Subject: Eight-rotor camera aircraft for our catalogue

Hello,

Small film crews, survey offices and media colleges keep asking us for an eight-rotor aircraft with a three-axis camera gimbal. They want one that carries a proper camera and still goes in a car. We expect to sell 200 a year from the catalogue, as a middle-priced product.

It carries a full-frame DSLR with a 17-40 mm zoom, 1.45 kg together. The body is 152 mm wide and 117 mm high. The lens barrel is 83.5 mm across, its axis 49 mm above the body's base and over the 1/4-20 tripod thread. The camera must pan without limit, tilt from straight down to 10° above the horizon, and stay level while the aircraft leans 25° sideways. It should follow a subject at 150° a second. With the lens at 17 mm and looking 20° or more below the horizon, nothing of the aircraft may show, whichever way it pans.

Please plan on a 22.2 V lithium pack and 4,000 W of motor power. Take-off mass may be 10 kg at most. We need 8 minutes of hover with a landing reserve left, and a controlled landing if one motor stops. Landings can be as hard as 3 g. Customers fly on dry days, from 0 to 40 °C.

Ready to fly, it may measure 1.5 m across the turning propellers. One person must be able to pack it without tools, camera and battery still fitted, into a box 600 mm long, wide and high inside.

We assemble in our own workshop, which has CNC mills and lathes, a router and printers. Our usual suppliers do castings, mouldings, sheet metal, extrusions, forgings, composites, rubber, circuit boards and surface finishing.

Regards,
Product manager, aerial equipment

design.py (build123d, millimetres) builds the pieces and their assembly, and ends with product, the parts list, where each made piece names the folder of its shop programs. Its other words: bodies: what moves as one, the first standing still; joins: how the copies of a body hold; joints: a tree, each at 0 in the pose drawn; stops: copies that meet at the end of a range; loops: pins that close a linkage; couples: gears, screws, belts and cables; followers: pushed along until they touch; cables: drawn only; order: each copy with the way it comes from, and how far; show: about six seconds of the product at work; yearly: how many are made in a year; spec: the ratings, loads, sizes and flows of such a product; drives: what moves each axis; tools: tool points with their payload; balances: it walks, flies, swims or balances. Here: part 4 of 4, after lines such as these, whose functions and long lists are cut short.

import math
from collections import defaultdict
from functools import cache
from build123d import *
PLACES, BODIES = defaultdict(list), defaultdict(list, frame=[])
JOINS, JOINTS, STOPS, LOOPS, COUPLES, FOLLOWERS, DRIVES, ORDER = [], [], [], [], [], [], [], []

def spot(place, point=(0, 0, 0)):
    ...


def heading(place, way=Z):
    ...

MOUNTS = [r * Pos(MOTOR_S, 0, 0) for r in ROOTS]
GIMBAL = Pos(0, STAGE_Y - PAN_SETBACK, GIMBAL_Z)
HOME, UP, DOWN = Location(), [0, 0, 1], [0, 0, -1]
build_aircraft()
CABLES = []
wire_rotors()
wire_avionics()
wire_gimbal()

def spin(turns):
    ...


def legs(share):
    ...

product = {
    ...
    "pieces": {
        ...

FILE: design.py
        "Cap screw M3x8": {"bought": "ISO4762 M3x8", "finish": "blackened steel"},
        "Cap screw M5x16": {"bought": "ISO4762 M5x16", "finish": "blackened steel"},
        "Countersunk screw M3x12": {"bought": "ISO10642 M3x12", "finish": "blackened steel"},
        "Lock nut M2.5": {"bought": "ISO10511 M2.5", "finish": "blackened steel"},
        "Lock nut M3": {"bought": "ISO10511 M3", "finish": "blackened steel"},
    },
    "bodies": dict(BODIES),
    "joins": JOINS,
    "joints": JOINTS,
    "stops": STOPS,
    "loops": LOOPS,
    "couples": COUPLES,
    "followers": FOLLOWERS,
    "drives": DRIVES,
    "tools": [{"on": "Camera base-1", "at": spot(GIMBAL), "payload_kg": 1.45}],
    "balances": True,
    "cables": CABLES,
    "order": ORDER,
    "show": [
        {"move": spin(2), "seconds": 1},
        {"move": {**spin(5), **legs(1)}, "seconds": 1.5, "steady": True},
        {"move": {**spin(7), "tilt": -60, "pan": 90}, "seconds": 1, "steady": True},
        {"move": {**spin(9), "tilt": -90, "pan": 220, "roll": 25}, "seconds": 1, "steady": True},
        {"move": {**spin(11), "tilt": 10, "pan": 360, "roll": -25}, "seconds": 1, "steady": True},
        {"move": {**spin(14), **legs(0), "tilt": 0, "roll": 0}, "seconds": 1.5},
    ],
    "spec": {"grams": 8950, "volts": 22.2, "watts": 4000, "mates": [["Camera screw-1", "1/4-20"]],
             "loads": [{"on": "Motor plate-1", "newtons": 28, "way": heading(MOUNTS[0])},
                       {"on": "Battery tray-1", "newtons": 45, "way": DOWN}]},
}
